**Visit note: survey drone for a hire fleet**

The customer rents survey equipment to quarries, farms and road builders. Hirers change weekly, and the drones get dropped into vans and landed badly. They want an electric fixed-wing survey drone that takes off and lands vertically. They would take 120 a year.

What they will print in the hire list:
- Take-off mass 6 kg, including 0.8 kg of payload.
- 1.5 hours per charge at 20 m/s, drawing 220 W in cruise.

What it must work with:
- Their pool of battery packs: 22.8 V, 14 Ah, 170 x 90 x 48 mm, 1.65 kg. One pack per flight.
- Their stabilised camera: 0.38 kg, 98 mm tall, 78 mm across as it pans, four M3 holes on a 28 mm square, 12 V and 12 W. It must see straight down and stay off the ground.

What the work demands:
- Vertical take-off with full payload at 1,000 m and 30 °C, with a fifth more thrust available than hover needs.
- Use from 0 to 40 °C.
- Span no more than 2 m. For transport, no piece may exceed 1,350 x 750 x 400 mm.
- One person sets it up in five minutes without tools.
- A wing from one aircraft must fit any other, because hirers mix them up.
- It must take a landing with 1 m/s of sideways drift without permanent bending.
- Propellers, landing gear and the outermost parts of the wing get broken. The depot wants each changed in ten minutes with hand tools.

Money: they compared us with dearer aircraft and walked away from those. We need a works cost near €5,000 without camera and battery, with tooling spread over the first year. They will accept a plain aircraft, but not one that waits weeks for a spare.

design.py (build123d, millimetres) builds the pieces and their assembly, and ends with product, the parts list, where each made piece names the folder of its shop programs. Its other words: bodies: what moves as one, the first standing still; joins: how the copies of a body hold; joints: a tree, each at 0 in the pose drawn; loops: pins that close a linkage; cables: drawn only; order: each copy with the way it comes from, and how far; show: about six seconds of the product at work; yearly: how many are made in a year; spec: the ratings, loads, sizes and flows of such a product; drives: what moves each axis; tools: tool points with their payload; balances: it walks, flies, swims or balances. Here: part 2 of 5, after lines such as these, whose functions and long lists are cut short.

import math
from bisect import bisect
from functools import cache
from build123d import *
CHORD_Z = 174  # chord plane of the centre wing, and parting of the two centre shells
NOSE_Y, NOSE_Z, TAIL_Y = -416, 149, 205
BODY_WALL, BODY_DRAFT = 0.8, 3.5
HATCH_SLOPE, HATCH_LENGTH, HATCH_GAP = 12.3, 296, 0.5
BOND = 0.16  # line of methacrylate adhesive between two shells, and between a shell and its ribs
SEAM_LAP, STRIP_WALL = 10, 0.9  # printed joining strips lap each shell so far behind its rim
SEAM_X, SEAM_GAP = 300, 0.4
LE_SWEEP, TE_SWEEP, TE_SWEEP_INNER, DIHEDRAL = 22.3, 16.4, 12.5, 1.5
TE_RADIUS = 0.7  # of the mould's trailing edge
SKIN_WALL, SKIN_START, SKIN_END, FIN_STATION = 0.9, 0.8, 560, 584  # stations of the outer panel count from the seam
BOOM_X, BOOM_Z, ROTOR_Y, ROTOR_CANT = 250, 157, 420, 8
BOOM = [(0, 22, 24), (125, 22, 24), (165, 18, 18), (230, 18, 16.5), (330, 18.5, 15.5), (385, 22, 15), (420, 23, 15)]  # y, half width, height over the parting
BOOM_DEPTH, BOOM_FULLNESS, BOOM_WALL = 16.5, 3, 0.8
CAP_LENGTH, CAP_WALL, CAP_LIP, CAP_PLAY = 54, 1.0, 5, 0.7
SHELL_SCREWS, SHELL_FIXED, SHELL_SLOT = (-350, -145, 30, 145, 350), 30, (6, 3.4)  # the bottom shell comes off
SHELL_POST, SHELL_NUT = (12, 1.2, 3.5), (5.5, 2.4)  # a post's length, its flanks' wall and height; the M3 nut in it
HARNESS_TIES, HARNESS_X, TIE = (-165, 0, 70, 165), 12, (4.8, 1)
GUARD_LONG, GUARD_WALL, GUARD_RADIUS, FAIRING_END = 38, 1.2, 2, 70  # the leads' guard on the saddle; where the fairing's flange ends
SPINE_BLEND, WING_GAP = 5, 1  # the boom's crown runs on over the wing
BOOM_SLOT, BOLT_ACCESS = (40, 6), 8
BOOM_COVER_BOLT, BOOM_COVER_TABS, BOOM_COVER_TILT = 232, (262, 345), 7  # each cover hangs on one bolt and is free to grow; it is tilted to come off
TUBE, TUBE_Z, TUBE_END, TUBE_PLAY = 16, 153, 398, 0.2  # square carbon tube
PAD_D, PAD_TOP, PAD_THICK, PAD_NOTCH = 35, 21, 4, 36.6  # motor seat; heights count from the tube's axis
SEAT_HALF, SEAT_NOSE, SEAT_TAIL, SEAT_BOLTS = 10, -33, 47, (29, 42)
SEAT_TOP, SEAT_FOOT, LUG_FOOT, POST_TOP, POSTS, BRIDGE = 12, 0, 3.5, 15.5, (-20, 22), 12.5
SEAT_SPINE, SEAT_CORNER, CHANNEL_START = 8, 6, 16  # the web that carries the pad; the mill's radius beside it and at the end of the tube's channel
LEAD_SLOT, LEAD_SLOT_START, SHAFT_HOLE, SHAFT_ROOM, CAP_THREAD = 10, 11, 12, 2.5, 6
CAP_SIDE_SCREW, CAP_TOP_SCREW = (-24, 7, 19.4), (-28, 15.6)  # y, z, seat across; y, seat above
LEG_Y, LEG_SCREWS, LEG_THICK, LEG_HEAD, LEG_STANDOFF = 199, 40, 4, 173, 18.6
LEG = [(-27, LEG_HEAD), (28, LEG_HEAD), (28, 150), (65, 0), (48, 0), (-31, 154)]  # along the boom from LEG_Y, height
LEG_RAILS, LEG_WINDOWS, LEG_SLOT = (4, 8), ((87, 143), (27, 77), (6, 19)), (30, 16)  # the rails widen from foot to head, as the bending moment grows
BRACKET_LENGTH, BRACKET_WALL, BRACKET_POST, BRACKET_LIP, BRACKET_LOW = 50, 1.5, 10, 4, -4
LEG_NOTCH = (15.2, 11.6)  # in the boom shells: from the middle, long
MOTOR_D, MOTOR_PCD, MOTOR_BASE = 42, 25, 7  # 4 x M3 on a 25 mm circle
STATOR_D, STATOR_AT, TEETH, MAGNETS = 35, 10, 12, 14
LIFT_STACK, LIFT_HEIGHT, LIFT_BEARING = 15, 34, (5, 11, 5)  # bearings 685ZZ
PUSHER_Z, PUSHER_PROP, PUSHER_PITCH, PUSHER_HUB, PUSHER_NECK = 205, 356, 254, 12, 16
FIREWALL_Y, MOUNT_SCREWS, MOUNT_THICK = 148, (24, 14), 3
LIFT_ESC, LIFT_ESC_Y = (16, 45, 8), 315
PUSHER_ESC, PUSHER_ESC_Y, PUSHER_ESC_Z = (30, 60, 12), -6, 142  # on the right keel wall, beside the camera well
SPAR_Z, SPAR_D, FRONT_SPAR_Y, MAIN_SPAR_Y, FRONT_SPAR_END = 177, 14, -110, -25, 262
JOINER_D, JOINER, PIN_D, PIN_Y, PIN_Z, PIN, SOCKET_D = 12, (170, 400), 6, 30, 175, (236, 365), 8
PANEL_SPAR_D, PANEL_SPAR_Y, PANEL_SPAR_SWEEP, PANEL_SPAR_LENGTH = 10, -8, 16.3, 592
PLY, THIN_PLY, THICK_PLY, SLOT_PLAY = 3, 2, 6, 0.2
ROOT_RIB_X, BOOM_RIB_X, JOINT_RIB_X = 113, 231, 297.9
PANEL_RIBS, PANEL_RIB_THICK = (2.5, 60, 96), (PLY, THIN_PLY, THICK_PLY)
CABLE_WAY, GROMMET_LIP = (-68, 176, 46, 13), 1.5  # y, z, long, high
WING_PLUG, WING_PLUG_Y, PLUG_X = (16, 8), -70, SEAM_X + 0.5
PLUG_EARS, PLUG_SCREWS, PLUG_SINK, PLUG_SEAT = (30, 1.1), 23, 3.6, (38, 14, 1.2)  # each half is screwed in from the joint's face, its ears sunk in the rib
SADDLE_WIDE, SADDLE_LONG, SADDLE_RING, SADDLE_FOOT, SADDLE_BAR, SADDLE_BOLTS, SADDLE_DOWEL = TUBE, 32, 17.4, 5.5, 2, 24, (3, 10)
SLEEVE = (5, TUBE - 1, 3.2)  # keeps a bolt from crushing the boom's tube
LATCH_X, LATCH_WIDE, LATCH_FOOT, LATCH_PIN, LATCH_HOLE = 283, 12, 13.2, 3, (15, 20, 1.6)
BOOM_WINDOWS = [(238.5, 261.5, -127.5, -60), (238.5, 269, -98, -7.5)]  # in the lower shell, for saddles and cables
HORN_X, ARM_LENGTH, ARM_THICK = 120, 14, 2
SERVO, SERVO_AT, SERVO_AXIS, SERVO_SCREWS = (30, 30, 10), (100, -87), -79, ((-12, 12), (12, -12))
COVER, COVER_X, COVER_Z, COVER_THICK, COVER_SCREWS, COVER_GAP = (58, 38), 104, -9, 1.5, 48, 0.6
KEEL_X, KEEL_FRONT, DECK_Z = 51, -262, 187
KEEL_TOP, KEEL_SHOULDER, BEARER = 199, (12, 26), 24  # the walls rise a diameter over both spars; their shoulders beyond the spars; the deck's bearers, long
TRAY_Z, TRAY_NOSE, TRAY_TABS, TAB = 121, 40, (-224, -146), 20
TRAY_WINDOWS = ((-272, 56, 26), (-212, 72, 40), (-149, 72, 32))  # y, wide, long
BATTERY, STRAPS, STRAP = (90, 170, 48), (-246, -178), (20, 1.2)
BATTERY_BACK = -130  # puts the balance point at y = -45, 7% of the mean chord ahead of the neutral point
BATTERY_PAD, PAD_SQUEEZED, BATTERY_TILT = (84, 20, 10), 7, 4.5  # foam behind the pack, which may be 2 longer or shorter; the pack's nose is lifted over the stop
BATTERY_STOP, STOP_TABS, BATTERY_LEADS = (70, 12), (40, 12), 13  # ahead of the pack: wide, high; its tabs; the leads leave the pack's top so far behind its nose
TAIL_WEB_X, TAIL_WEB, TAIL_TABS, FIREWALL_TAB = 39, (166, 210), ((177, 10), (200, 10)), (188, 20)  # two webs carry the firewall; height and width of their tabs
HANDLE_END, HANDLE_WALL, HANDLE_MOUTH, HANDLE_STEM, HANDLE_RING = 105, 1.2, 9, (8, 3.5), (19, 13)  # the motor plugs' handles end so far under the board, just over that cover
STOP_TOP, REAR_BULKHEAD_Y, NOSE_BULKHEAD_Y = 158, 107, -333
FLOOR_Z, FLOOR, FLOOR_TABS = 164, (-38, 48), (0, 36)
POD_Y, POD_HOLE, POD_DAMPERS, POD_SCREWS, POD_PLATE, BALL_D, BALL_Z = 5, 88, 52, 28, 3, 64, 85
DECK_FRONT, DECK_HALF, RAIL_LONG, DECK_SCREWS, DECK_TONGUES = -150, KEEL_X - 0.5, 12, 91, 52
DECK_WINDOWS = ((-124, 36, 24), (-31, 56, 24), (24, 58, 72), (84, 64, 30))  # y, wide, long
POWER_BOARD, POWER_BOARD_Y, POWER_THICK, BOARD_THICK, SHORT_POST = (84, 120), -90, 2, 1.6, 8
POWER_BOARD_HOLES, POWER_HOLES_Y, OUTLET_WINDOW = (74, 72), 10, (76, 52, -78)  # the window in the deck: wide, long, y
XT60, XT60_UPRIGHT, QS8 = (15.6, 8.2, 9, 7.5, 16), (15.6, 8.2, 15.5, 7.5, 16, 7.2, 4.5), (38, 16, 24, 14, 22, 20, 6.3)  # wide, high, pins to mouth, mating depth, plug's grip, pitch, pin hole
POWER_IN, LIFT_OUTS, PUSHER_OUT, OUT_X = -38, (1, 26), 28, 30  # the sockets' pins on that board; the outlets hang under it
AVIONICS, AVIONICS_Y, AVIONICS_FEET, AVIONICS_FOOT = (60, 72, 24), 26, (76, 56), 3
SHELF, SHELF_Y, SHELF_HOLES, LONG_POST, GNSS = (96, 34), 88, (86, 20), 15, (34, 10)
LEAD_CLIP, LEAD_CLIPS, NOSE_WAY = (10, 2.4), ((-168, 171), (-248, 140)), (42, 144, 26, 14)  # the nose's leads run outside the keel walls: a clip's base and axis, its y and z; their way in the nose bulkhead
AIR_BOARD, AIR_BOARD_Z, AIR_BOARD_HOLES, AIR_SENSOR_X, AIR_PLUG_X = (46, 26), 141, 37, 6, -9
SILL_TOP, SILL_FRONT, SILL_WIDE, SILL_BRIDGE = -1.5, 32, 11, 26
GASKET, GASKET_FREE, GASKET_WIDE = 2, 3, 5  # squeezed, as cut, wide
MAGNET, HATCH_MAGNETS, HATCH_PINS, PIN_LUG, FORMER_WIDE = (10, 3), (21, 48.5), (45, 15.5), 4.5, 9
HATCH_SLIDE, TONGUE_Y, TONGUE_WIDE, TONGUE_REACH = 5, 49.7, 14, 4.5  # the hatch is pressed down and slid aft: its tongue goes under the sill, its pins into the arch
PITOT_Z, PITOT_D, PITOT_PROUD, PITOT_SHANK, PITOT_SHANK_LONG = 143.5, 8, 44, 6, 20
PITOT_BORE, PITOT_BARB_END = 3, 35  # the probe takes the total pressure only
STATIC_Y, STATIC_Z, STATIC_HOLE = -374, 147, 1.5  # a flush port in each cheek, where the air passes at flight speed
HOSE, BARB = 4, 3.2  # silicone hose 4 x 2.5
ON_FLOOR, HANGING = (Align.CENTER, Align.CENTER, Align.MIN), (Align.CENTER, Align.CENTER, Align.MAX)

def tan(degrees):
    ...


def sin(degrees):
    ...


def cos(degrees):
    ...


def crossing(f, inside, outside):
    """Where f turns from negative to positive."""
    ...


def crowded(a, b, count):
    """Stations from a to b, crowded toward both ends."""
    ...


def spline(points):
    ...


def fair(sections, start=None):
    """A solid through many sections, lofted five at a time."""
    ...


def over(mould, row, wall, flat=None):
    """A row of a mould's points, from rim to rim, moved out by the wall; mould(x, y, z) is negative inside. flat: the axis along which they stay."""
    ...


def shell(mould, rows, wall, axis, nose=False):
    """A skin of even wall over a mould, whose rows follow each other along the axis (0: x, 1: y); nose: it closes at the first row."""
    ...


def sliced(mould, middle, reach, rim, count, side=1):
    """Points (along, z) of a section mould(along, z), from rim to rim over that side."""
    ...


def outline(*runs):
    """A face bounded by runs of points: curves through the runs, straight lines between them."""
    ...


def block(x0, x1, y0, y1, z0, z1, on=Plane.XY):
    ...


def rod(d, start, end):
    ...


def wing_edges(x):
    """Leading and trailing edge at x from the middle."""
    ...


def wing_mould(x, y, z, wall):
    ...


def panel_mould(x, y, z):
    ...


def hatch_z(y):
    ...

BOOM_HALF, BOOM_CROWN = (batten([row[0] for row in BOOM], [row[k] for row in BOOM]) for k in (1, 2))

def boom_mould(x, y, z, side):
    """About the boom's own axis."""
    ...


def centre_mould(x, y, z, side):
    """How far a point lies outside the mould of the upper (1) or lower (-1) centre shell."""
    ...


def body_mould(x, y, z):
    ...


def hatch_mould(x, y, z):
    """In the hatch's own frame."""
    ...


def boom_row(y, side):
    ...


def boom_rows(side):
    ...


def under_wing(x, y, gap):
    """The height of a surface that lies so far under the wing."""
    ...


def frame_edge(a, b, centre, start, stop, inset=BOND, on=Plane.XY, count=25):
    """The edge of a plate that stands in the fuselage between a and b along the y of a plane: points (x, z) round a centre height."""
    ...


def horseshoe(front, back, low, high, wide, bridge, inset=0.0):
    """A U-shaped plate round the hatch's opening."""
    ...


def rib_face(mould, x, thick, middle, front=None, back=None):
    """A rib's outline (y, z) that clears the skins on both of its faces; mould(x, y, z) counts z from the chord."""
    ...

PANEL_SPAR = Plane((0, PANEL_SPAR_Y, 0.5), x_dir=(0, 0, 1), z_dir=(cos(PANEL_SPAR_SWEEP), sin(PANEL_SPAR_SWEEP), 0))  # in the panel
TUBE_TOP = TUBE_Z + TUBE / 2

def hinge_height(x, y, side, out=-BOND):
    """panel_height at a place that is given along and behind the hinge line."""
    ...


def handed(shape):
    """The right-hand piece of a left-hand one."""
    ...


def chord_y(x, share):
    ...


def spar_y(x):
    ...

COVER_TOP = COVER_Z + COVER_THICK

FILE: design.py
SERVO_Z = COVER_TOP + SERVO[2] / 2


@cache
def make_left_servo_frame():
    """Bonded inside the lower skin; the cover with the servo is screwed to it."""
    long, wide = COVER[0] + 8, COVER[1] + 6
    ys = [SERVO_AT[1] + wide * k / 8 for k in range(-4, 5)]
    with BuildPart() as part:
        add(Solid.make_loft([outline([(x, y, hinge_height(x, y, -1)) for y in ys], [(x, ys[-1], COVER_TOP + 3), (x, ys[0], COVER_TOP + 3)]).outer_wire() for x in (COVER_X - long / 2, COVER_X + long / 2)]))
        with BuildSketch(Plane.XY.offset(COVER_TOP)):
            with Locations((COVER_X, SERVO_AT[1])):
                RectangleRounded(COVER[0] + 0.6, COVER[1] + 0.6, 4.3)
        extrude(amount=-5, mode=Mode.SUBTRACT)
        with Locations((COVER_X, SERVO_AT[1], COVER_TOP)):
            with GridLocations(COVER_SCREWS, 0, 2, 1):
                Cylinder(3, 7, align=ON_FLOOR)
                Cylinder(0.9, 7, align=ON_FLOOR, mode=Mode.SUBTRACT)
            Box(40, SERVO[1] + 2, 20, mode=Mode.SUBTRACT)
    return part.part


def make_right_servo_frame():
    return handed(make_left_servo_frame())


def make_servo_cover():
    with BuildPart() as part:
        with BuildSketch():
            RectangleRounded(*COVER, 4)
            with GridLocations(COVER_SCREWS, 0, 2, 1):
                Circle(1.3, mode=Mode.SUBTRACT)
            with Locations(*[(SERVO_AT[0] - COVER_X + x, y) for x, y in SERVO_SCREWS]):
                Circle(1.2, mode=Mode.SUBTRACT)
            with Locations((HORN_X - COVER_X, SERVO_AXIS - SERVO_AT[1])):
                RectangleRounded(4, 15, 1, mode=Mode.SUBTRACT)
        extrude(amount=COVER_THICK / 2, both=True)
    return part.part


# ================================================================ booms
def leg_notches():
    """Where the leg brackets' posts come through the inboard wall."""
    with BuildSketch() as notches:
        with Locations(*[(-LEG_NOTCH[0], y) for y in LEG_POSTS]):
            RectangleRounded(15, LEG_NOTCH[1], 1.6, align=(Align.MAX, Align.CENTER))
    return notches.sketch


LEG_POSTS = [way * (LEG_Y + step * LEG_SCREWS / 2) for way in (-1, 1) for step in (-1, 1)]
SADDLE_HOLES = [y + way * SADDLE_BOLTS / 2 for y in (FRONT_SPAR_Y, MAIN_SPAR_Y) for way in (-1, 1)]


@cache
def make_left_boom_bottom():
    with BuildPart() as part:
        add(shell(lambda x, y, z: boom_mould(x, y, z, -1), boom_rows(-1), BOOM_WALL, 1))
        extrude(leg_notches(), 20, both=True, mode=Mode.SUBTRACT)
        with BuildSketch():  # air for the speed controllers, a way to the saddles' bolts, and the shell's own screws
            with GridLocations(0, 2 * LIFT_ESC_Y, 1, 2):
                SlotOverall(*BOOM_SLOT, rotation=90)
            with Locations(*[(0, y) for y in SADDLE_HOLES]):
                Circle(BOLT_ACCESS / 2)
            with Locations((0, SHELL_FIXED)):
                Circle(SHELL_SLOT[1] / 2)
            with Locations(*[(0, y) for y in SHELL_SCREWS if y != SHELL_FIXED]):
                SlotOverall(*SHELL_SLOT, rotation=90)
        extrude(amount=-30, mode=Mode.SUBTRACT)
    return part.part


def make_right_boom_bottom():
    return handed(make_left_boom_bottom())


def wing_shadow(gap):
    """The wing over a boom, so much thicker and more so at its trailing edge, and all that lies above it."""
    def section(x):
        lead, trail = wing_edges(BOOM_X + x)
        row = [(x, y, under_wing(BOOM_X + x, at, gap) - BOOM_Z - TE_RADIUS / 2 * max(1 - (trail - at) / 20, 0)) for y, at in zip(crowded(lead - gap - 0.2, trail + gap + 0.2, 33), crowded(lead - gap / 2, trail, 33))]
        return Wire([spline(row), *Wire.make_polygon([row[-1], (*row[-1][:2], 50), (*row[0][:2], 50), row[0]], close=False).edges()])
    return Solid.make_loft([section(x) for x in (-26, 26)])


def beyond_wing(end, gap):
    """All of a boom's room that lies so far ahead of the wing (-1) or behind it (1)."""
    edge = [(x, wing_edges(BOOM_X + x)[end > 0] + end * gap, -20) for x in (-30, 30)]
    return Solid.extrude(Face(Wire.make_polygon([*edge, (30, end * 500, -20), (-30, end * 500, -20)])), (0, 0, 60))


@cache
def boom_top():
    return shell(lambda x, y, z: boom_mould(x, y, z, 1), boom_rows(1), BOOM_WALL, 1)


def boom_filling(ys):
    """The room under a boom's top, into the middle of its wall."""
    rows = [over(lambda x, y, z: boom_mould(x, y, z, 1), boom_row(y, 1), BOOM_WALL / 2, 1) for y in ys]
    return Solid.make_loft([Wire([spline(row), Edge.make_line(row[-1], row[0])]) for row in rows])


@cache
def boom_cover(end):
    """The top of a boom from the wing to the motor, over the speed controller; tabs centre it in the bottom shell."""
    y, roof, flank = end * BOOM_COVER_BOLT, TUBE_TOP - BOOM_Z, (TUBE + TUBE_PLAY) / 2
    with BuildPart() as part:
        add(boom_top() & beyond_wing(end, WING_GAP))
        extrude(leg_notches(), 20, both=True, mode=Mode.SUBTRACT)
        with Locations((0, end * ROTOR_Y)):
            Cylinder(PAD_NOTCH / 2, 60, mode=Mode.SUBTRACT)
        add((boom_filling((y - 5, y + 5)) & block(-flank - 1.5, flank + 1.5, y - 4, y + 4, roof - 2.5, 30)) - block(-flank, flank, y - 5, y + 5, -1, roof))  # sits astride the tube
        add(rod(4, (0, y, 0), (0, y, roof + 9.5)), mode=Mode.SUBTRACT)  # for a knurled M3 heat-set insert
        for at in BOOM_COVER_TABS:
            inside = min(BOOM_HALF(at + step) for step in (-4, 4)) - BOOM_WALL
            with BuildSketch(Plane.XZ.offset(-end * at)) as tab:
                Polygon((inside - 1.4, -3), (inside - 0.8, -3), (inside - 0.35, -1.5), (inside - 0.35, 0.3), (inside + 0.5, 0.3), (inside + 0.4, 2.5), (inside - 1.4, 2.5), align=None)
                mirror(about=Plane.YZ)
            extrude(tab.sketch, 4, both=True)
    return part.part


def make_left_front_boom_cover():
    return boom_cover(-1)


def make_left_rear_boom_cover():
    return boom_cover(1)


def make_right_front_boom_cover():
    return handed(boom_cover(-1))


def make_right_rear_boom_cover():
    return handed(boom_cover(1))


@cache
def make_left_boom_fairing():
    """The boom's flanks under the wing, on a flange that is bonded to the lower shell"""
    with BuildPart() as part:
        add(boom_top() - beyond_wing(-1, 0.1) - beyond_wing(1, 0.1))
        add(boom_filling((BOOM_WINDOWS[0][2] + 3, FAIRING_END)) & wing_shadow(BOND + BOOM_WALL))
        add(wing_shadow(BOND), mode=Mode.SUBTRACT)
        add([block(x0 - BOOM_X, x1 - BOOM_X, y0, y1, -1, 30) for x0, x1, y0, y1 in BOOM_WINDOWS], mode=Mode.SUBTRACT)
    return part.part


def make_right_boom_fairing():
    return handed(make_left_boom_fairing())


def cap_section(y, inset, size=1.0, n=BOOM_FULLNESS):
    def point(turn):
        high = BOOM[-1][2] if sin(turn) > 0 else BOOM_DEPTH
        ring = (abs(cos(turn)) ** n + abs(sin(turn)) ** n) ** (1 / n)
        return Vector((BOOM[-1][1] - inset) * size * cos(turn) / ring, y, (high - inset) * size * sin(turn) / ring)
    return Wire([Edge.make_spline([point(15 * k - 90) for k in range(24)], periodic=True, parameters=list(range(25)))])


def cap_body(inset):
    turns = [(86 * k / 8) for k in range(9)]
    return fair([cap_section(-(CAP_LENGTH - inset) * sin(t), inset, cos(t) * (1 + 0.12 * sin(t) ** 2), BOOM_FULLNESS - 0.8 * sin(t) ** 3) for t in turns])


def make_boom_cap():
    """The rounded end of a boom, about the boom's axis under the motor."""
    drop, lip = TUBE_Z - BOOM_Z, BOOM_WALL + CAP_PLAY
    (side_y, side_z, side_seat), (top_y, top_seat) = CAP_SIDE_SCREW, CAP_TOP_SCREW
    screws = [((way * SEAT_HALF, side_y, side_z + drop), Vector(way, 0, 0), side_seat - SEAT_HALF) for way in (1, -1)] + [((0, top_y, SEAT_TOP + drop), Vector(0, 0, 1), top_seat - SEAT_TOP)]
    with BuildPart() as part:
        add(cap_body(0))
        add(cap_body(CAP_WALL), mode=Mode.SUBTRACT)
        add(Solid.extrude(Face(cap_section(-2, 0.6), [cap_section(-2, lip + CAP_WALL + 0.1)]), (0, 1.9, 0)))
        add(Solid.extrude(Face(cap_section(-1, lip), [cap_section(-1, lip + CAP_WALL)]), (0, CAP_LIP + 1, 0)))  # lip inside the shells
        for at, way, seat in screws:
            add(rod(8.5, way * 0.1 + at, way * 15 + at) & cap_body(CAP_WALL / 2))
            add([rod(3.4, way * -1 + at, way * 15 + at), rod(6.2, way * seat + at, way * 15 + at)], mode=Mode.SUBTRACT)
        Cylinder(PAD_NOTCH / 2, 30, align=ON_FLOOR, mode=Mode.SUBTRACT)
    return part.part


def make_leg():
    (x0, z0), (x1, z1), (x2, z2), (x3, z3) = LEG[2:]

    def between(z):
        rail = LEG_RAILS[0] + (LEG_RAILS[1] - LEG_RAILS[0]) * z / LEG_WINDOWS[0][1]
        return x3 + (x2 - x3) * (z - z3) / (z2 - z3) + rail * 1.1, x0 + (x1 - x0) * (z - z0) / (z1 - z0) - rail
    with BuildPart() as part:
        with BuildSketch() as plate:
            Polygon(*LEG[::-1], align=None)
            fillet(plate.vertices(), 4)
            for low, high in LEG_WINDOWS:
                with BuildSketch(mode=Mode.SUBTRACT) as window:
                    Polygon(*((x, low) for x in between(low)), *((x, high) for x in between(high)[::-1]), align=None)
                    fillet(window.vertices(), 2.5)
            with Locations((0, BOOM_Z + 2)):
                RectangleRounded(*LEG_SLOT, 2.5, mode=Mode.SUBTRACT)
            with Locations((-LEG_SCREWS / 2, BOOM_Z), (LEG_SCREWS / 2, BOOM_Z)):
                Circle(1.7, mode=Mode.SUBTRACT)
        extrude(amount=LEG_THICK / 2, both=True)
    return part.part


# ================================================================ boom fittings
def seat_plan():
    """A motor seat seen from above: a bar along the boom with the round pad."""
    with BuildSketch() as plan:
        with Locations((0, (SEAT_NOSE + SEAT_TAIL) / 2)):
            RectangleRounded(2 * SEAT_HALF, SEAT_TAIL - SEAT_NOSE, 2)
        Circle(PAD_D / 2)
        fillet(plan.vertices().filter_by(lambda v: abs(v.Y) < PAD_D / 2 and abs(abs(v.X) - SEAT_HALF) < 0.01), 3.2)
    return plan.sketch


def pad_plane(lean):
    return Plane((0, 0, PAD_TOP), x_dir=(cos(ROTOR_CANT), 0, -lean * sin(ROTOR_CANT)), z_dir=(lean * sin(ROTOR_CANT), 0, cos(ROTOR_CANT)))


def motor_seat(lean):
    """About the tube's axis, y toward the wing; the pad leans the motor to +x (1) or -x (-1)."""
    slot, pad = (TUBE + TUBE_PLAY) / 2, pad_plane(lean)
    with BuildPart() as part:
        extrude(Plane.XY.offset(SEAT_FOOT) * seat_plan(), POST_TOP - SEAT_FOOT)
        Cylinder(PAD_D / 2, PAD_TOP + 5, align=ON_FLOOR)
        add([block(-20, 20, POSTS[1], 60, SEAT_TOP, 30), block(-20, 20, -40, POSTS[0], SEAT_TOP, 30)], mode=Mode.SUBTRACT)
        add(block(-20, 20, -40, POSTS[1], -10, LUG_FOOT), mode=Mode.SUBTRACT)
        with BuildSketch(Plane.XY.offset(TUBE / 2)):  # over the 16 mm tube
            with Locations((0, CHANNEL_START)):
                RectangleRounded(2 * slot, 60, SEAT_CORNER, align=(Align.CENTER, Align.MIN))
        extrude(amount=-20, mode=Mode.SUBTRACT)
        add(block(-30, 30, -30, 30, 0, 10, pad), mode=Mode.SUBTRACT)
        with BuildSketch(pad.offset(-PAD_THICK)):  # a window for the motor's screws on each side of the spine
            with GridLocations(SEAT_SPINE + 30, 0, 2, 1):
                RectangleRounded(30, 2 * BRIDGE, SEAT_CORNER)
        extrude(amount=-25, mode=Mode.SUBTRACT)
        with BuildSketch(Plane.XY.offset(SEAT_TOP)):  # for the motor's leads
            with Locations((0, LEAD_SLOT_START)):
                RectangleRounded(LEAD_SLOT, 30, 3, align=(Align.CENTER, Align.MIN))
        extrude(amount=20, mode=Mode.SUBTRACT)
        with Locations(pad):
            Cylinder(SHAFT_HOLE / 2, 2 * SHAFT_ROOM, mode=Mode.SUBTRACT)
            with PolarLocations(MOTOR_PCD / 2, 4, 45):
                Cylinder(1.7, 20, mode=Mode.SUBTRACT)
        add([rod(3, (0, y, 0), (0, y, 20)) for y in SEAT_BOLTS], mode=Mode.SUBTRACT)  # M3: the bolts draw the roof onto the tube
        for way in (1, -1):  # M3 for the cap
            add([rod(d, (way * 20, *CAP_SIDE_SCREW[:2]), (way * (SEAT_HALF - deep), *CAP_SIDE_SCREW[:2])) for d, deep in ((3, CAP_THREAD), (2.5, CAP_THREAD + 1.5))], mode=Mode.SUBTRACT)
        add(rod(3, (0, CAP_TOP_SCREW[0], 0), (0, CAP_TOP_SCREW[0], 20)), mode=Mode.SUBTRACT)
    return part.part


def make_motor_seat_a():
    return motor_seat(1)


def make_motor_seat_b():
    return motor_seat(-1)


BRACKET_BACK = TUBE / 2 + TUBE_PLAY / 2 + BRACKET_WALL


def make_leg_bracket():
    """A channel bonded round the tube, about its axis, with two posts toward -x."""
    inside = (TUBE + TUBE_PLAY) / 2
    with BuildPart() as part:
        add(block(-BRACKET_BACK, BRACKET_LIP, -BRACKET_LENGTH / 2, BRACKET_LENGTH / 2, -BRACKET_BACK, BRACKET_BACK))
        for way in (1, -1):
            y = way * LEG_SCREWS / 2
            add(block(-LEG_STANDOFF, -inside, y - BRACKET_POST / 2, y + BRACKET_POST / 2, BRACKET_LOW, BRACKET_BACK))
            add(rod(3, (0, y, BOOM_Z - TUBE_Z), (-30, y, BOOM_Z - TUBE_Z)), mode=Mode.SUBTRACT)  # M3
        add(block(-inside, 10, -30, 30, -inside, inside), mode=Mode.SUBTRACT)
    return part.part


def collar_plan(long, foot, low):
    """A ring round a spar on a foot, which runs from one depth under the spar's axis down to another."""
    with BuildSketch() as plan:
        Circle(SADDLE_RING / 2)
        Rectangle(SADDLE_RING, foot + 1, align=(Align.CENTER, Align.MAX))
        with Locations((0, -foot)):
            Rectangle(long, low - foot, align=(Align.CENTER, Align.MAX))
        if long > SADDLE_RING:
            with Locations((0, -foot / 2)):
                fillet(plan.vertices().filter_by(lambda v: abs(v.Y + foot) < 0.01 and abs(v.X) < long / 2 - 1), 3.2)
    return plan.sketch


SADDLE_DROP = SPAR_Z - TUBE_TOP


SPAR_PITCH = MAIN_SPAR_Y - FRONT_SPAR_Y
SADDLE_THREADS = [x + way * SADDLE_BOLTS / 2 for x in (0, SPAR_PITCH) for way in (-1, 1)]


def saddle_plan():
    """A collar for each spar, and a bar between their feet."""
    bar = SADDLE_DROP - SADDLE_BAR
    collar = collar_plan(SADDLE_LONG, SADDLE_DROP - SADDLE_FOOT, SADDLE_DROP)
    with BuildSketch() as plan:
        with Locations((0, 0), (SPAR_PITCH, 0)):
            add(collar)
        with Locations((0, -bar)):
            Rectangle(SPAR_PITCH, SADDLE_BAR, align=(Align.MIN, Align.MAX))
        fillet(plan.vertices().filter_by(lambda v: abs(v.Y + bar) < 0.01), 3.2)
    return plan.sketch


def make_saddle():
    """Bonded on both spars (along z), which clock it, and set by a dowel in the front one; the boom's tube is bolted under it (-y)."""
    with BuildPart() as part:
        extrude(saddle_plan(), SADDLE_WIDE / 2, both=True)
        with Locations((0, 0), (SPAR_PITCH, 0)):
            Cylinder(SPAR_D / 2 + 0.1, SADDLE_WIDE, mode=Mode.SUBTRACT)
        add([rod(3, (x, -30, 0), (x, 0, 0)) for x in SADDLE_THREADS], mode=Mode.SUBTRACT)  # M3
        add(rod(SADDLE_DOWEL[0] + 0.1, (0, -30, 0), (0, 0, 0)), mode=Mode.SUBTRACT)
    return part.part


GUARD_FACE = HARNESS_X - 1.8  # the leads lie against it


def make_lead_guard():
    """Bonded astride the saddle's bar, about the middle of the tube's top. The leads turn down over its round edge (+x), and are tied to its skirt; its flanks guide the tube home."""
    inside, roof = (SADDLE_WIDE + TUBE_PLAY) / 2, SADDLE_BAR + BOND / 2
    hem = roof - TIE[0] - 0.2
    with BuildPart() as part:
        with BuildSketch(Plane.XZ) as section:
            with Locations((-inside - GUARD_WALL, hem - GUARD_WALL)):
                Rectangle(GUARD_FACE + inside + GUARD_WALL, roof - hem + 2 * GUARD_WALL, align=Align.MIN)
            fillet(section.vertices().group_by(Axis.Y)[-1], GUARD_RADIUS)
            fillet(section.vertices().group_by(Axis.Y)[0].sort_by(Axis.X)[-1], 1)
            with Locations((0, roof)):
                Rectangle(2 * inside, 10, align=(Align.CENTER, Align.MAX), mode=Mode.SUBTRACT)
            with Locations((0, hem)):  # the tie passes behind the skirt
                Rectangle(inside + TIE[1] + 0.05, roof - hem, align=Align.MIN, mode=Mode.SUBTRACT)
        extrude(amount=GUARD_LONG / 2, both=True)
    return part.part


POST_NUT = -BOND / 2 - SHELL_NUT[1] - 0.1  # the floor of the nut's pocket


def make_shell_post():
    """Bonded astride the tube's underside (z = 0), which sets its height and keeps it from turning; it traps the nut for a screw of the bottom shell."""
    long, wall, flank = SHELL_POST
    inside, sole = (TUBE + TUBE_PLAY) / 2, BOOM_Z - BOOM_DEPTH + BOOM_WALL + 0.03 - (TUBE_Z - TUBE / 2)
    with BuildPart() as part:
        with BuildSketch(Plane.XZ):
            Polygon((0, sole), (2.5, sole), (inside + wall, -wall), (inside + wall, flank), (inside + 0.4, flank), (inside, flank - 0.8), (inside, -BOND / 2), (0, -BOND / 2), align=None)
            mirror(about=Plane.YZ)
        extrude(amount=long / 2, both=True)
        with BuildSketch(Plane.XY.offset(POST_NUT)):
            RegularPolygon(SHELL_NUT[0] / 2 + 0.1, 6, major_radius=False, rotation=90)
        extrude(amount=5, mode=Mode.SUBTRACT)
        Cylinder(1.7, 20, mode=Mode.SUBTRACT)
    return part.part


def make_latch_collar():
    """Bonded on the main socket (along z); the index plunger screws into its foot (-y)."""
    with BuildPart() as part:
        extrude(collar_plan(SADDLE_RING, 5, LATCH_FOOT), LATCH_WIDE / 2, both=True)
        Cylinder(SPAR_D / 2 + 0.1, LATCH_WIDE, mode=Mode.SUBTRACT)
        add(rod(6, (0, -20, 0), (0, 0, 0)), mode=Mode.SUBTRACT)  # M6
    return part.part


# ================================================================ ribs
def rib(face, thick, rounds=(), slots=(), boxes=()):
    """A plywood rib, x aft and y up from the chord, with holes (x, y, d), slots and boxes (x, y, long, high)."""
    with BuildPart() as part:
        with BuildSketch():
            add(face)
            for x, y, d in rounds:
                with Locations((x, y)):
                    Circle(d / 2, mode=Mode.SUBTRACT)
            for x, y, long, high in slots:
                with Locations((x, y)):
                    SlotOverall(long, high, mode=Mode.SUBTRACT)
            for x, y, long, high in boxes:
                with Locations((x, y)):
                    Rectangle(long, high, mode=Mode.SUBTRACT)
        extrude(amount=thick / 2, both=True)
    return part.part


def centre_rib_face(x, thick):
    """Its nose is cut back for the joining strip."""
    return rib_face(lambda x, y, z: wing_mould(x, y, z, BODY_WALL), x, thick, -30, front=wing_edges(x + thick)[0] + BODY_WALL + SEAM_LAP + 1 if x < JOINT_RIB_X else None)


SPAR_UP, PIN_UP = SPAR_Z - CHORD_Z, PIN_Z - CHORD_Z
FRONT_HOLE, MAIN_HOLE, SOCKET_HOLE = (FRONT_SPAR_Y, SPAR_UP, SPAR_D + SLOT_PLAY), (MAIN_SPAR_Y, SPAR_UP, SPAR_D + SLOT_PLAY), (PIN_Y, PIN_UP, SOCKET_D + SLOT_PLAY)
WAY_HOLE = (CABLE_WAY[0], CABLE_WAY[1] - CHORD_Z, *CABLE_WAY[2:])
PLUG_HOLE = (WING_PLUG_Y, SPAR_UP, PLUG_EARS[0] + 2 * SLOT_PLAY, WING_PLUG[1] + 2 * SLOT_PLAY)


def make_root_rib():
    return rib(centre_rib_face(ROOT_RIB_X, THIN_PLY), THIN_PLY, [FRONT_HOLE, MAIN_HOLE], [WAY_HOLE, (-2, 0.5, 18, 7)])


def make_boom_rib():
    return rib(centre_rib_face(BOOM_RIB_X, THIN_PLY), THIN_PLY, [FRONT_HOLE, MAIN_HOLE, SOCKET_HOLE], [WAY_HOLE, (4, 2, 26, 9)])


def make_joint_rib():
    return rib(centre_rib_face(JOINT_RIB_X, PLY), PLY, [MAIN_HOLE, SOCKET_HOLE], boxes=[PLUG_HOLE])


def panel_rib(number, rounds=(), slots=(), boxes=()):
    x, thick = PANEL_RIBS[number], PANEL_RIB_THICK[number]
    sink = x * tan(DIHEDRAL)  # the joiners are level
    rounds = [*rounds, *((y, up - sink, d + 0.3) for y, up, d, (_, end) in ((MAIN_SPAR_Y, SPAR_UP, JOINER_D, JOINER), (PIN_Y, PIN_UP, PIN_D, PIN)) if SEAM_X + x < end)]
    spar = (spar_y(x), PANEL_SPAR.origin.Z, PANEL_SPAR_D / cos(PANEL_SPAR_SWEEP) + thick * tan(PANEL_SPAR_SWEEP) + SLOT_PLAY, PANEL_SPAR_D + SLOT_PLAY)
    front = chord_y(x + thick / 2, 0) + SKIN_WALL + SEAM_LAP + 0.5 if number else None  # behind the joining strip
    return rib(rib_face(panel_mould, x, thick, spar[0], front), thick, rounds, [spar, *slots], boxes)


SERVO_WAY = [(-62, 2.5), (-52, 2)]  # y, z of the servo's lead in the second and third rib


def make_panel_root_rib():
    return panel_rib(0, boxes=[PLUG_HOLE])


def make_pin_rib():
    return panel_rib(1, slots=[(*SERVO_WAY[0], 30, 9)])


def make_joiner_rib():
    """Takes the joiner's end, and is solid from there to the spar; the servo lead's socket passes its slot."""
    return panel_rib(2, slots=[(*SERVO_WAY[1], 16, 8), (62, 0.5, 40, 6)])


def make_plug_seat():
    """Bonded behind a rib (z = 0). A half of the wing's connector is screwed to it, and draws out through it with its lead."""
    with BuildPart() as part:
        with BuildSketch():
            RectangleRounded(*PLUG_SEAT[:2], 2)
            Rectangle(WING_PLUG[0] + 2 * SLOT_PLAY, WING_PLUG[1] + 2 * SLOT_PLAY, mode=Mode.SUBTRACT)
        extrude(amount=-PLUG_SEAT[2])
        with GridLocations(PLUG_SCREWS, 0, 2, 1):
            Cylinder(2.8, 6.5, align=HANGING)
            Cylinder(0.9, 6.5, align=HANGING, mode=Mode.SUBTRACT)
    return part.part

# ================================================================ fuselage frame
KEEL_OUT, RAIL_Y = KEEL_X + PLY, DECK_FRONT + RAIL_LONG / 2
LAP_Z, REAR_TAB_Z, KEEL_WAY = 136, 170, (-72, 162, 60, 20)  # the way for the leads: y, z, long, high
BATTERY_NOSE, BULKHEAD_Y = BATTERY_BACK - BATTERY[1], BATTERY_BACK + PAD_SQUEEZED
STOP_Y = BATTERY_NOSE - THICK_PLY / 2
FIREWALL_BACK = FIREWALL_Y + THICK_PLY
MOUNT_HOLES = [(a * MOUNT_SCREWS[0], b * MOUNT_SCREWS[1]) for a in (1, -1) for b in (1, -1)]
MOTOR_HOLES = [(MOTOR_PCD / 2 * cos(turn), MOTOR_PCD / 2 * sin(turn)) for turn in (45, 135, 225, 315)]


def make_keel_wall():
    """x aft, y up."""
    def keel(y):
        return crossing(lambda z: centre_mould(KEEL_OUT, y, z, -1) + BOND, 160, 80)
    ys = [KEEL_FRONT + (REAR_BULKHEAD_Y - KEEL_FRONT) * k / 16 for k in range(17)]
    near, far = KEEL_SHOULDER
    top = [(REAR_BULKHEAD_Y, DECK_Z), (MAIN_SPAR_Y + far, DECK_Z), (MAIN_SPAR_Y + near, KEEL_TOP), (FRONT_SPAR_Y - near, KEEL_TOP), (FRONT_SPAR_Y - far, DECK_Z), (DECK_FRONT - 5, DECK_Z), (KEEL_FRONT, TRAY_Z + 22)]
    with BuildPart() as part:
        with BuildSketch():
            add(outline([(y, keel(y)) for y in ys], *([corner] for corner in top)))
            with Locations((REAR_BULKHEAD_Y, REAR_TAB_Z)):
                Rectangle(2 * PLY, TAB)
            with Locations((FRONT_SPAR_Y, SPAR_Z), (MAIN_SPAR_Y, SPAR_Z)):
                Circle((SPAR_D + SLOT_PLAY) / 2, mode=Mode.SUBTRACT)
            with Locations(*[(y, TRAY_Z + PLY / 2) for y in TRAY_TABS], *[(y, FLOOR_Z + PLY / 2) for y in FLOOR_TABS]):
                Rectangle(TAB + SLOT_PLAY, PLY + SLOT_PLAY, mode=Mode.SUBTRACT)
            with Locations((RAIL_Y, DECK_Z)):
                Rectangle(RAIL_LONG + SLOT_PLAY, 2 * THICK_PLY, mode=Mode.SUBTRACT)
            with Locations((BULKHEAD_Y + PLY / 2, LAP_Z)):
                Rectangle(PLY + SLOT_PLAY, 50, align=(Align.CENTER, Align.MAX), mode=Mode.SUBTRACT)
            for y, z, long, high in ((-170, 146, 76, 24), (-76, 130, 56, 26), (-26, 142, 24, 22), (19, 142, 32, 22), (72, 156, 40, 18), KEEL_WAY):
                with Locations((y, z)):
                    SlotOverall(long, high, mode=Mode.SUBTRACT)
            with Locations((PUSHER_ESC_Y, PUSHER_ESC_Z)):  # for the tie round the pusher's controller
                with GridLocations(0, PUSHER_ESC[0] + PLY, 1, 2):
                    Rectangle(6, PLY, mode=Mode.SUBTRACT)
        extrude(amount=PLY / 2, both=True)
    return part.part


def make_deck_bearer():
    """Sits on a spar, against a keel wall, and carries the deck's edge; about the spar's axis."""
    with BuildPart() as part:
        with BuildSketch():
            Rectangle(BEARER, DECK_Z - SPAR_Z, align=(Align.CENTER, Align.MIN))
            Circle((SPAR_D + SLOT_PLAY) / 2, mode=Mode.SUBTRACT)
        extrude(amount=THICK_PLY / 2, both=True)
    return part.part


def make_battery_tray():
    with BuildPart() as part:
        with BuildSketch():
            side = [(TRAY_NOSE, STOP_Y - 12), (KEEL_X, KEEL_FRONT - 14), (KEEL_X, BULKHEAD_Y)]
            Polygon(*side, *((-x, y) for x, y in side[::-1]), align=None)
            with Locations(*[(0, y) for y in TRAY_TABS]):
                Rectangle(2 * KEEL_OUT, TAB)
            with Locations(*[(way * (BATTERY[0] + PLY) / 2, y) for way in (1, -1) for y in STRAPS]):
                Rectangle(PLY, STRAP[0] + 2, mode=Mode.SUBTRACT)
            for y, wide, long in TRAY_WINDOWS:
                with Locations((0, y)):
                    RectangleRounded(wide, long, 10, mode=Mode.SUBTRACT)
            with Locations((0, STOP_Y)):
                with GridLocations(STOP_TABS[0], 0, 2, 1):
                    Rectangle(STOP_TABS[1] + SLOT_PLAY, THICK_PLY + SLOT_PLAY, mode=Mode.SUBTRACT)
        extrude(amount=PLY / 2, both=True)
    return part.part


def make_battery_stop():
    """Stands on the tray ahead of the pack, whose nose is lifted over it once the straps are open."""
    with BuildPart() as part:
        with BuildSketch():
            Rectangle(*BATTERY_STOP, align=(Align.CENTER, Align.MIN))
            with GridLocations(STOP_TABS[0], 0, 2, 1):
                Rectangle(STOP_TABS[1], PLY, align=(Align.CENTER, Align.MAX))
        extrude(amount=THICK_PLY / 2, both=True)
    return part.part


def make_battery_pad():
    """Foam on the bulkhead, which presses the pack against its stop."""
    with BuildPart() as part:
        with BuildSketch():
            RectangleRounded(*BATTERY_PAD[:2], 3)
        extrude(amount=BATTERY_PAD[2] / 2, both=True)
    return part.part


def make_battery_bulkhead():
    """x across, y up, as all bulkheads."""
    with BuildPart() as part:
        with BuildSketch():
            add(outline(frame_edge(BULKHEAD_Y, BULKHEAD_Y + PLY, STOP_TOP, 180, 360, count=61)))
            with Locations(*[(way * (KEEL_X + PLY / 2), LAP_Z) for way in (1, -1)]):
                Rectangle(PLY + SLOT_PLAY, 50, align=(Align.CENTER, Align.MIN), mode=Mode.SUBTRACT)
            with Locations((0, 109)):  # cooling air
                SlotOverall(56, 13, mode=Mode.SUBTRACT)
        extrude(amount=PLY / 2, both=True)
    return part.part


def make_payload_floor():
    with BuildPart() as part:
        with BuildSketch():
            with Locations((0, sum(FLOOR) / 2)):
                Rectangle(2 * KEEL_X, FLOOR[1] - FLOOR[0])
            with Locations(*[(0, y) for y in FLOOR_TABS]):
                Rectangle(2 * KEEL_OUT, TAB)
            with Locations((0, POD_Y)):
                Circle(20, mode=Mode.SUBTRACT)
                with GridLocations(POD_DAMPERS, POD_DAMPERS, 2, 2):
                    Circle(1.7, mode=Mode.SUBTRACT)
        extrude(amount=PLY / 2, both=True)
    return part.part


def ring(a, b, centre):
    """The whole section of the fuselage between two stations, with a flat on each side for the joining strip."""
    points = frame_edge(a, b, centre, -90, 270, count=49)[:-1]
    flat = min(crossing(lambda x: body_mould(x, b, CHORD_Z + way * SEAM_LAP), 0, 90) for way in (1, -1)) - 2 * STRIP_WALL
    with BuildSketch() as section:
        add(Face(Wire([Edge.make_spline([Vector(p) for p in points], periodic=True)])))
        with Locations(*[(way * (flat + 10), CHORD_Z + SEAM_LAP + 1) for way in (1, -1)]):
            Rectangle(20, 60, align=(Align.CENTER, Align.MAX), mode=Mode.SUBTRACT)
    return section.sketch


def web_slots(thick, *tabs):
    """For the tail webs' tabs, in a plate so thick; they bear on the slots' outer flanks."""
    kerf_room = max(0.75 * thick - PLY - SLOT_PLAY, 0)
    with BuildSketch() as slots:
        for z, wide in tabs:
            with Locations(*[(way * (TAIL_WEB_X - kerf_room / 2), z) for way in (1, -1)]):
                Rectangle(PLY + SLOT_PLAY + kerf_room, wide + SLOT_PLAY)
    return slots.sketch


def make_tail_web():
    """Takes the pusher's thrust and torque from the firewall to the rear bulkhead, and sets the thrust line; x aft, y up."""
    front = REAR_BULKHEAD_Y + PLY
    with BuildPart() as part:
        with BuildSketch():
            with Locations(((front + FIREWALL_Y) / 2, sum(TAIL_WEB) / 2)):
                Rectangle(FIREWALL_Y - front, TAIL_WEB[1] - TAIL_WEB[0])
                Circle(10, mode=Mode.SUBTRACT)
            for y, thick, (z, wide) in (*((REAR_BULKHEAD_Y, PLY, tab) for tab in TAIL_TABS), (FIREWALL_Y, THICK_PLY, FIREWALL_TAB)):
                with Locations((y + thick / 2, z)):
                    Rectangle(thick, wide)
        extrude(amount=PLY / 2, both=True)
    return part.part


def make_rear_bulkhead():
    with BuildPart() as part:
        with BuildSketch():
            add(ring(REAR_BULKHEAD_Y, REAR_BULKHEAD_Y + PLY, 185))
            with Locations(*[(way * (KEEL_X + PLY / 2), REAR_TAB_Z) for way in (1, -1)]):
                Rectangle(PLY + SLOT_PLAY, TAB + SLOT_PLAY, mode=Mode.SUBTRACT)
            with Locations((0, DECK_Z + PLY / 2)):
                with GridLocations(DECK_TONGUES, 0, 2, 1):
                    Rectangle(TAB + 0.6, PLY + 0.4, mode=Mode.SUBTRACT)
            with Locations((0, 160), (0, 220)):
                Ellipse(36, 21, mode=Mode.SUBTRACT)
            add(web_slots(PLY, *TAIL_TABS), mode=Mode.SUBTRACT)
        extrude(amount=PLY / 2, both=True)
    return part.part


TEE_NUT = (4.5, 5, 10, 1)


def make_firewall():
    with BuildPart() as part:
        with BuildSketch():
            add(ring(FIREWALL_Y, FIREWALL_BACK, 190))
            with Locations((0, PUSHER_Z)):
                Circle(17, mode=Mode.SUBTRACT)
                with Locations(*MOUNT_HOLES):
                    Circle(TEE_NUT[0] / 2 + 0.1, mode=Mode.SUBTRACT)
            with Locations((0, 169)):
                SlotOverall(56, 20, mode=Mode.SUBTRACT)
            with Locations((0, 238)):
                SlotOverall(36, 14, mode=Mode.SUBTRACT)
            add(web_slots(THICK_PLY, FIREWALL_TAB), mode=Mode.SUBTRACT)
        extrude(amount=THICK_PLY / 2, both=True)
    return part.part


def cross_plate(ends, bore, holes, thick):
    """A hub with an arm to each of four screws."""
    with BuildPart() as part:
        with BuildSketch() as plate:
            Circle(17)
            for end in ends[:2]:
                SlotCenterPoint((0, 0), end, 10)
            fillet(plate.vertices().filter_by(lambda v: Vector(v).length < 17.1), 3)
            Circle(bore / 2, mode=Mode.SUBTRACT)
            with Locations(*ends, *holes):
                Circle(1.7, mode=Mode.SUBTRACT)
        extrude(amount=thick / 2, both=True)
    return part.part


def make_pusher_mount():
    return cross_plate(MOUNT_HOLES, SHAFT_HOLE, MOTOR_HOLES, MOUNT_THICK)


def make_nose_bulkhead():
    top = hatch_z(NOSE_BULKHEAD_Y) + (SILL_TOP - PLY) / cos(HATCH_SLOPE) - 0.1
    with BuildPart() as part:
        with BuildSketch():
            add(outline(frame_edge(NOSE_BULKHEAD_Y, NOSE_BULKHEAD_Y + PLY, top, 180, 360)))
            with Locations((0, AIR_BOARD_Z)):
                with GridLocations(AIR_BOARD_HOLES, 0, 2, 1):
                    Circle(1.7, mode=Mode.SUBTRACT)
                Circle(10, mode=Mode.SUBTRACT)
            with Locations((0, NOSE_WAY[1])):
                with GridLocations(2 * NOSE_WAY[0], 0, 2, 1):
                    SlotOverall(*NOSE_WAY[2:], mode=Mode.SUBTRACT)
        extrude(amount=PLY / 2, both=True)
    return part.part


def make_deck_rail():
    with BuildPart() as part:
        with BuildSketch():
            Rectangle(2 * KEEL_OUT, RAIL_LONG)
            with GridLocations(DECK_SCREWS, 0, 2, 1):
                Circle(TEE_NUT[0] / 2 + 0.1, mode=Mode.SUBTRACT)
        extrude(amount=THICK_PLY / 2, both=True)
    return part.part


def corners(size, y=0.0):
    return [(a * size[0] / 2, y + b * size[1] / 2) for a in (1, -1) for b in (1, -1)]


def make_avionics_deck():
    """Slides in through the hatch, between the keel walls; two tongues enter the rear bulkhead, two screws hold the front. Every lead that stays in the hull is plugged in with the deck home."""
    with BuildPart() as part:
        with BuildSketch():
            with Locations((0, (DECK_FRONT + REAR_BULKHEAD_Y - 0.5) / 2)):
                RectangleRounded(2 * DECK_HALF, REAR_BULKHEAD_Y - 0.5 - DECK_FRONT, 4)
            with Locations((0, REAR_BULKHEAD_Y)):
                with GridLocations(DECK_TONGUES, 0, 2, 1):
                    RectangleRounded(TAB, 14, 4)
            with Locations(*corners(POWER_BOARD_HOLES, POWER_BOARD_Y + POWER_HOLES_Y), *corners(AVIONICS_FEET, AVIONICS_Y), *corners(SHELF_HOLES, SHELF_Y), (DECK_SCREWS / 2, RAIL_Y), (-DECK_SCREWS / 2, RAIL_Y)):
                Circle(1.7, mode=Mode.SUBTRACT)
            with Locations((0, OUTLET_WINDOW[2])):
                RectangleRounded(*OUTLET_WINDOW[:2], 3, mode=Mode.SUBTRACT)
            for y, wide, long in DECK_WINDOWS:
                with Locations((0, y)):
                    RectangleRounded(wide, long, 8, mode=Mode.SUBTRACT)
        extrude(amount=PLY / 2, both=True)
    return part.part


def make_antenna_shelf():
    with BuildPart() as part:
        with BuildSketch():
            RectangleRounded(*SHELF, 4)
            with Locations(*corners(SHELF_HOLES)):
                Circle(1.7, mode=Mode.SUBTRACT)
        extrude(amount=PLY / 2, both=True)
    return part.part


def make_damper_plate():
    return cross_plate(corners((POD_DAMPERS,) * 2), 18, corners((POD_SCREWS,) * 2), POD_PLATE)


def make_plug_handle():
    """Bonded round a motor's XT60 plug, in that plug's frame. Its mouth finds the socket, and its ring lies at the belly's opening: the cover closes only on plugs that are home, and keeps them there."""
    wide, high, long, _, grip, *_ = XT60_UPRIGHT
    back, ring, face = long + grip, HANDLE_END - HANDLE_RING[0] / 2, high - 1
    with BuildPart() as part:
        with BuildSketch(Plane.XZ.offset(HANDLE_MOUTH - long)):
            with Locations((0, high / 2)):
                RectangleRounded(wide + 2 * (BOND + HANDLE_WALL), high + 2 * (BOND + HANDLE_WALL), HANDLE_WALL)
                Rectangle(wide + 2 * BOND, high + 2 * BOND, mode=Mode.SUBTRACT)
        extrude(amount=-HANDLE_MOUTH - grip)
        chamfer(part.faces().sort_by(Axis.Y)[0].inner_wires()[0].edges(), 0.4)
        with BuildSketch(Plane.XY.offset(face)):
            with Locations((0, back - grip / 2)):
                Rectangle(HANDLE_STEM[0], ring - back + grip / 2, align=(Align.CENTER, Align.MIN))
            with Locations((0, ring)):
                Circle(HANDLE_RING[0] / 2)
                Circle(HANDLE_RING[1] / 2, mode=Mode.SUBTRACT)
        extrude(amount=HANDLE_STEM[1])
        add(block(-wide / 2, wide / 2, long, back, 0, high + BOND), mode=Mode.SUBTRACT)  # the plug's back bears on the stem
    return part.part


# ---------------------------------------------------------------- round the hatch, in its frame
ARCH_Y = HATCH_LENGTH + HATCH_GAP / 2  # under the seam
FORMER_Y = ARCH_Y - PLY - GASKET
FRAME_LOW = SILL_TOP + GASKET
MAGNET_AT = [(way * HATCH_MAGNETS[0], HATCH_MAGNETS[1]) for way in (1, -1)]
PIN_AT = [(way * HATCH_PINS[0], HATCH_PINS[1]) for way in (1, -1)]


def hatch_plate(low, back, slot):
    """slot: how far the tongue's opening reaches ahead of the back of its stem, and the play round it."""
    with BuildPart() as part:
        with BuildSketch():
            add(horseshoe(SILL_FRONT, back, low, low + PLY, SILL_WIDE, SILL_BRIDGE))
            with Locations(*MAGNET_AT):
                Circle(MAGNET[0] / 2 + 0.1, mode=Mode.SUBTRACT)
            with Locations((0, TONGUE_Y + slot[1])):
                Rectangle(TONGUE_WIDE + 2 * slot[1], sum(slot), align=(Align.CENTER, Align.MAX), mode=Mode.SUBTRACT)
        extrude(amount=PLY / 2, both=True)
    return part.part


def make_hatch_sill():
    return hatch_plate(SILL_TOP - PLY, ARCH_Y - PLY / 2, (PLY + HATCH_SLIDE + 0.5, 0.4))


def make_hatch_frame():
    return hatch_plate(FRAME_LOW, FORMER_Y - PLY / 2, (PLY + 0.15, 0.15))


def make_hatch_tongue():
    """Bonded into the hatch's frame; its ramp draws the hatch down on the gasket. x aft from the stem's back, y up."""
    under = SILL_TOP - PLY - 0.1
    with BuildPart() as part:
        with BuildSketch():
            Polygon((-PLY, under - PLY), (TONGUE_REACH, under - PLY), (TONGUE_REACH, under - 1), (TONGUE_REACH - 2, under), (0, under), (0, FRAME_LOW + PLY), (-PLY, FRAME_LOW + PLY), align=None)
        extrude(amount=TONGUE_WIDE / 2, both=True)
        add(block(-PLY - 2.5, 6, FRAME_LOW - 1.4, FRAME_LOW, -TONGUE_WIDE / 2 - 5, TONGUE_WIDE / 2 + 5))
    return part.part


def make_hatch_gasket():
    """Soft foam, 10 kPa at a third's squeeze."""
    with BuildPart() as part:
        extrude(horseshoe(SILL_FRONT + 1, ARCH_Y - PLY / 2 - GASKET_FREE, SILL_TOP, FRAME_LOW, GASKET_WIDE, GASKET_WIDE, inset=1.5), GASKET_FREE / 2, both=True)
    return part.part


def bow(y, foot, inset):
    """Points across the hatch's rear edge, so far under its skin."""
    return sliced(lambda x, z: max(hatch_mould(x, y + way * PLY / 2, z) for way in (-1, 1)) + inset, 0, 82, foot, 21)


def arch(y, foot, hole):
    """A plywood bow with two eyes for the hatch's pins."""
    outer = bow(y, foot, BOND)
    with BuildPart() as part:
        with BuildSketch():
            add(outline(outer, [(x * (1 - SILL_WIDE / outer[-1][0]), foot + (z - foot) * (1 - FORMER_WIDE / (outer[10][1] - foot))) for x, z in outer[::-1]]))
            with Locations(*PIN_AT):
                Circle(PIN_LUG)
                Circle(hole / 2, mode=Mode.SUBTRACT)
        extrude(amount=PLY / 2, both=True)
    return part.part


def make_hatch_arch():
    return arch(ARCH_Y, SILL_TOP - PLY, 3.4)


def make_hatch_former():
    return arch(FORMER_Y, FRAME_LOW, 3.15)


REAR_GASKET_Y = ARCH_Y - (PLY + GASKET_FREE) / 2


def make_rear_gasket():
    """Stuck on the arch; it closes the hatch's seal across the crown."""
    with BuildPart() as part:
        extrude(outline(bow(REAR_GASKET_Y, SILL_TOP, 0.5), bow(REAR_GASKET_Y, SILL_TOP, 3.8)[::-1]), GASKET_FREE / 2, both=True)
    return part.part


# ================================================================ pitot tube, its axis along z, the shoulder at z = 0
PITOT_Y = NOSE_Y - 0.3
STATIC_JOINT, BARB_LONG, PORT_BARB = Vector(0, -7.5, -21), 13, (Vector(0, 0, 3), Vector(sin(50), 0, cos(50)), 10)  # the port's barb: root, way, length
STATIC_BARBS = [Vector(way).normalized() for way in ((2, 0.4, -1), (-2, 0.4, -1), (0.25, 0, -1))]  # to both ports, and to the sensor


def make_pitot_tube():
    with BuildPart() as part:
        Cylinder(PITOT_D / 2, PITOT_PROUD, align=ON_FLOOR)
        chamfer(part.edges().group_by(Axis.Z)[-1], 1.2)
        Cylinder(PITOT_SHANK / 2, PITOT_SHANK_LONG, align=HANGING)
        chamfer(part.edges().group_by(Axis.Z)[0], 0.3)
        Cylinder(PITOT_BORE / 2, 2 * PITOT_PROUD, mode=Mode.SUBTRACT)
    return part.part


def make_pitot_socket():
    """Bonded into the nose. One barb passes the total pressure on; under it a junction averages the two static ports"""
    web = [Plane.XY.offset(-back) * outline([(x, z - PITOT_Z) for x, z in frame_edge(PITOT_Y + back, PITOT_Y + back, 148, 180, 360, BOND / 2, count=15)]) for back in (13, 16)]
    with BuildPart() as part:
        loft(web, ruled=True)  # its edge lies flat on the shell
        add([rod(9.5, (0, 0, -6.5), (0, 0, -PITOT_SHANK_LONG - 4)), rod(BARB, (0, 0, -PITOT_SHANK_LONG), (0, 0, -PITOT_BARB_END))])
        add([rod(7, STATIC_JOINT + (0, 0, 6), STATIC_JOINT - (0, 0, 3.5)), *(rod(BARB, STATIC_JOINT, STATIC_JOINT + way * BARB_LONG) for way in STATIC_BARBS)])
        add([rod(PITOT_SHANK + 0.15, (0, 0, 0), (0, 0, -PITOT_SHANK_LONG - 0.3)), rod(STATIC_HOLE, (0, 0, 0), (0, 0, -PITOT_BARB_END))], mode=Mode.SUBTRACT)
        add([rod(2.6, STATIC_JOINT + (0, 0, 1.5), STATIC_JOINT - (0, 0, 1.2)), *(rod(STATIC_HOLE, STATIC_JOINT, STATIC_JOINT + way * BARB_LONG) for way in STATIC_BARBS)], mode=Mode.SUBTRACT)
    return part.part


def make_static_port():
    """Bonded behind a hole in the cheek; z points into the fuselage"""
    root, way, long = PORT_BARB
    with BuildPart() as part:
        Cylinder(4, 1.2, align=ON_FLOOR)
        Cylinder(2.8, 5.2, align=ON_FLOOR)
        add(rod(BARB, root, root + way * long))
        add([rod(STATIC_HOLE + 0.5, (0, 0, 0), root + (0, 0, 1)), rod(STATIC_HOLE, root, root + way * long)], mode=Mode.SUBTRACT)
    return part.part


# ================================================================ circuit boards
OUTLETS = [*(((side * OUT_X, y), 90 * side) for side in (1, -1) for y in LIFT_OUTS), ((0, PUSHER_OUT), 0)]  # place, and the way to the minus pole


def make_distribution_board():
    with BuildPart() as part:
        with BuildSketch():
            RectangleRounded(*POWER_BOARD, 3)
            with Locations(*corners(POWER_BOARD_HOLES, POWER_HOLES_Y)):
                Circle(1.6, mode=Mode.SUBTRACT)
            for at, (*_, pitch, hole), turn in (((0, POWER_IN), QS8, 0), *((at, XT60_UPRIGHT, turn) for at, turn in OUTLETS)):
                with Locations(Location(at, turn)):
                    with GridLocations(pitch, 0, 2, 1):
                        Circle(hole / 2, mode=Mode.SUBTRACT)
        extrude(amount=POWER_THICK)
    return part.part


def make_airspeed_board():
    with BuildPart() as part:
        with BuildSketch():
            RectangleRounded(*AIR_BOARD, 3)
            with GridLocations(AIR_BOARD_HOLES, 0, 2, 1):
                Circle(1.6, mode=Mode.SUBTRACT)
        extrude(amount=BOARD_THICK)
    return part.part


# ================================================================ bought parts
def tube(d, bore, long, holes=(), lead_in=0.0):
    """Carbon tube or rod, which its supplier cuts and drills. Along z from 0; holes: (z, d) through the wall on its -y side."""
    with BuildPart() as part:
        Cylinder(d / 2, long, align=ON_FLOOR)
        if lead_in:
            chamfer(part.edges().filter_by(GeomType.CIRCLE), lead_in)
        if bore:
            Cylinder(bore / 2, long, align=ON_FLOOR, mode=Mode.SUBTRACT)
        for z, size in holes:
            add(rod(size, (0, 0, z), (0, -d, z)), mode=Mode.SUBTRACT)
    return part.part


JOINT_FACE = JOINT_RIB_X + PLY / 2
SEAT_HOLES = [way * (ROTOR_Y - y) for way in (-1, 1) for y in SEAT_BOLTS]
COVER_HOLES = [-BOOM_COVER_BOLT, BOOM_COVER_BOLT]
SLEEVE_HOLES = SADDLE_HOLES + SEAT_HOLES + COVER_HOLES


def make_boom_tube():
    """Square carbon tube, which its supplier cuts and drills."""
    with BuildPart() as part:
        Box(TUBE, 2 * TUBE_END, TUBE)
        Box(TUBE - 2, 2 * TUBE_END, TUBE - 2, mode=Mode.SUBTRACT)
        add([rod(3.4, (0, y, -10), (0, y, 10)) for y in SLEEVE_HOLES], mode=Mode.SUBTRACT)
        add([rod(3.4, (0, y, -10), (0, y, 0)) for y in SHELL_SCREWS], mode=Mode.SUBTRACT)
        add([rod(3.4, (-10, y, BOOM_Z - TUBE_Z), (10, y, BOOM_Z - TUBE_Z)) for y in LEG_POSTS], mode=Mode.SUBTRACT)
        add([rod(SLEEVE[0] + 0.2, (0, y, -10), (0, y, 0)) for y in SLEEVE_HOLES], mode=Mode.SUBTRACT)
    return part.part


def motor_stator(stack):
    """Base, bearing tube and laminations; the mounting face is z = 0."""
    bore, outer, wide = LIFT_BEARING
    with BuildPart() as part:
        Cylinder(MOTOR_D / 2, MOTOR_BASE, align=ON_FLOOR)
        chamfer(part.edges().group_by(Axis.Z)[0], 1)
        Cylinder(8, STATOR_AT + stack + 1, align=ON_FLOOR)
        with BuildSketch(Plane.XY.offset(STATOR_AT)):
            Circle(STATOR_D / 2)
            Circle(STATOR_D / 2 - 1.3, mode=Mode.SUBTRACT)
            with PolarLocations(STATOR_D / 2, TEETH, 180 / TEETH):
                Rectangle(4, 1.8, mode=Mode.SUBTRACT)
            with PolarLocations(12, TEETH):
                Rectangle(9.5, 2.4)
            Circle(9.5)
        extrude(amount=stack)
        Cylinder(outer / 2 - 1, 60, mode=Mode.SUBTRACT)
        for z in (-1, STATOR_AT + stack + 1 - wide):
            add(rod(outer, (0, 0, z), (0, 0, 2 + wide if z < 0 else 60)), mode=Mode.SUBTRACT)
        with PolarLocations(MOTOR_PCD / 2, 4, 45):
            Cylinder(1.5, MOTOR_BASE, align=ON_FLOOR, mode=Mode.SUBTRACT)
    return part.part


def motor_winding(stack):
    with BuildPart() as part:
        with Locations((0, 0, STATOR_AT + stack / 2)):
            with PolarLocations(12.7, TEETH):
                Box(6, 4.8, stack + 4.4)
                Box(7, 2.4, stack, mode=Mode.SUBTRACT)
        with Locations((0, 0, STATOR_AT - 1.6)):  # the coils' connections
            Cylinder(11, 1)
            Cylinder(8.5, 1, mode=Mode.SUBTRACT)
    return part.part
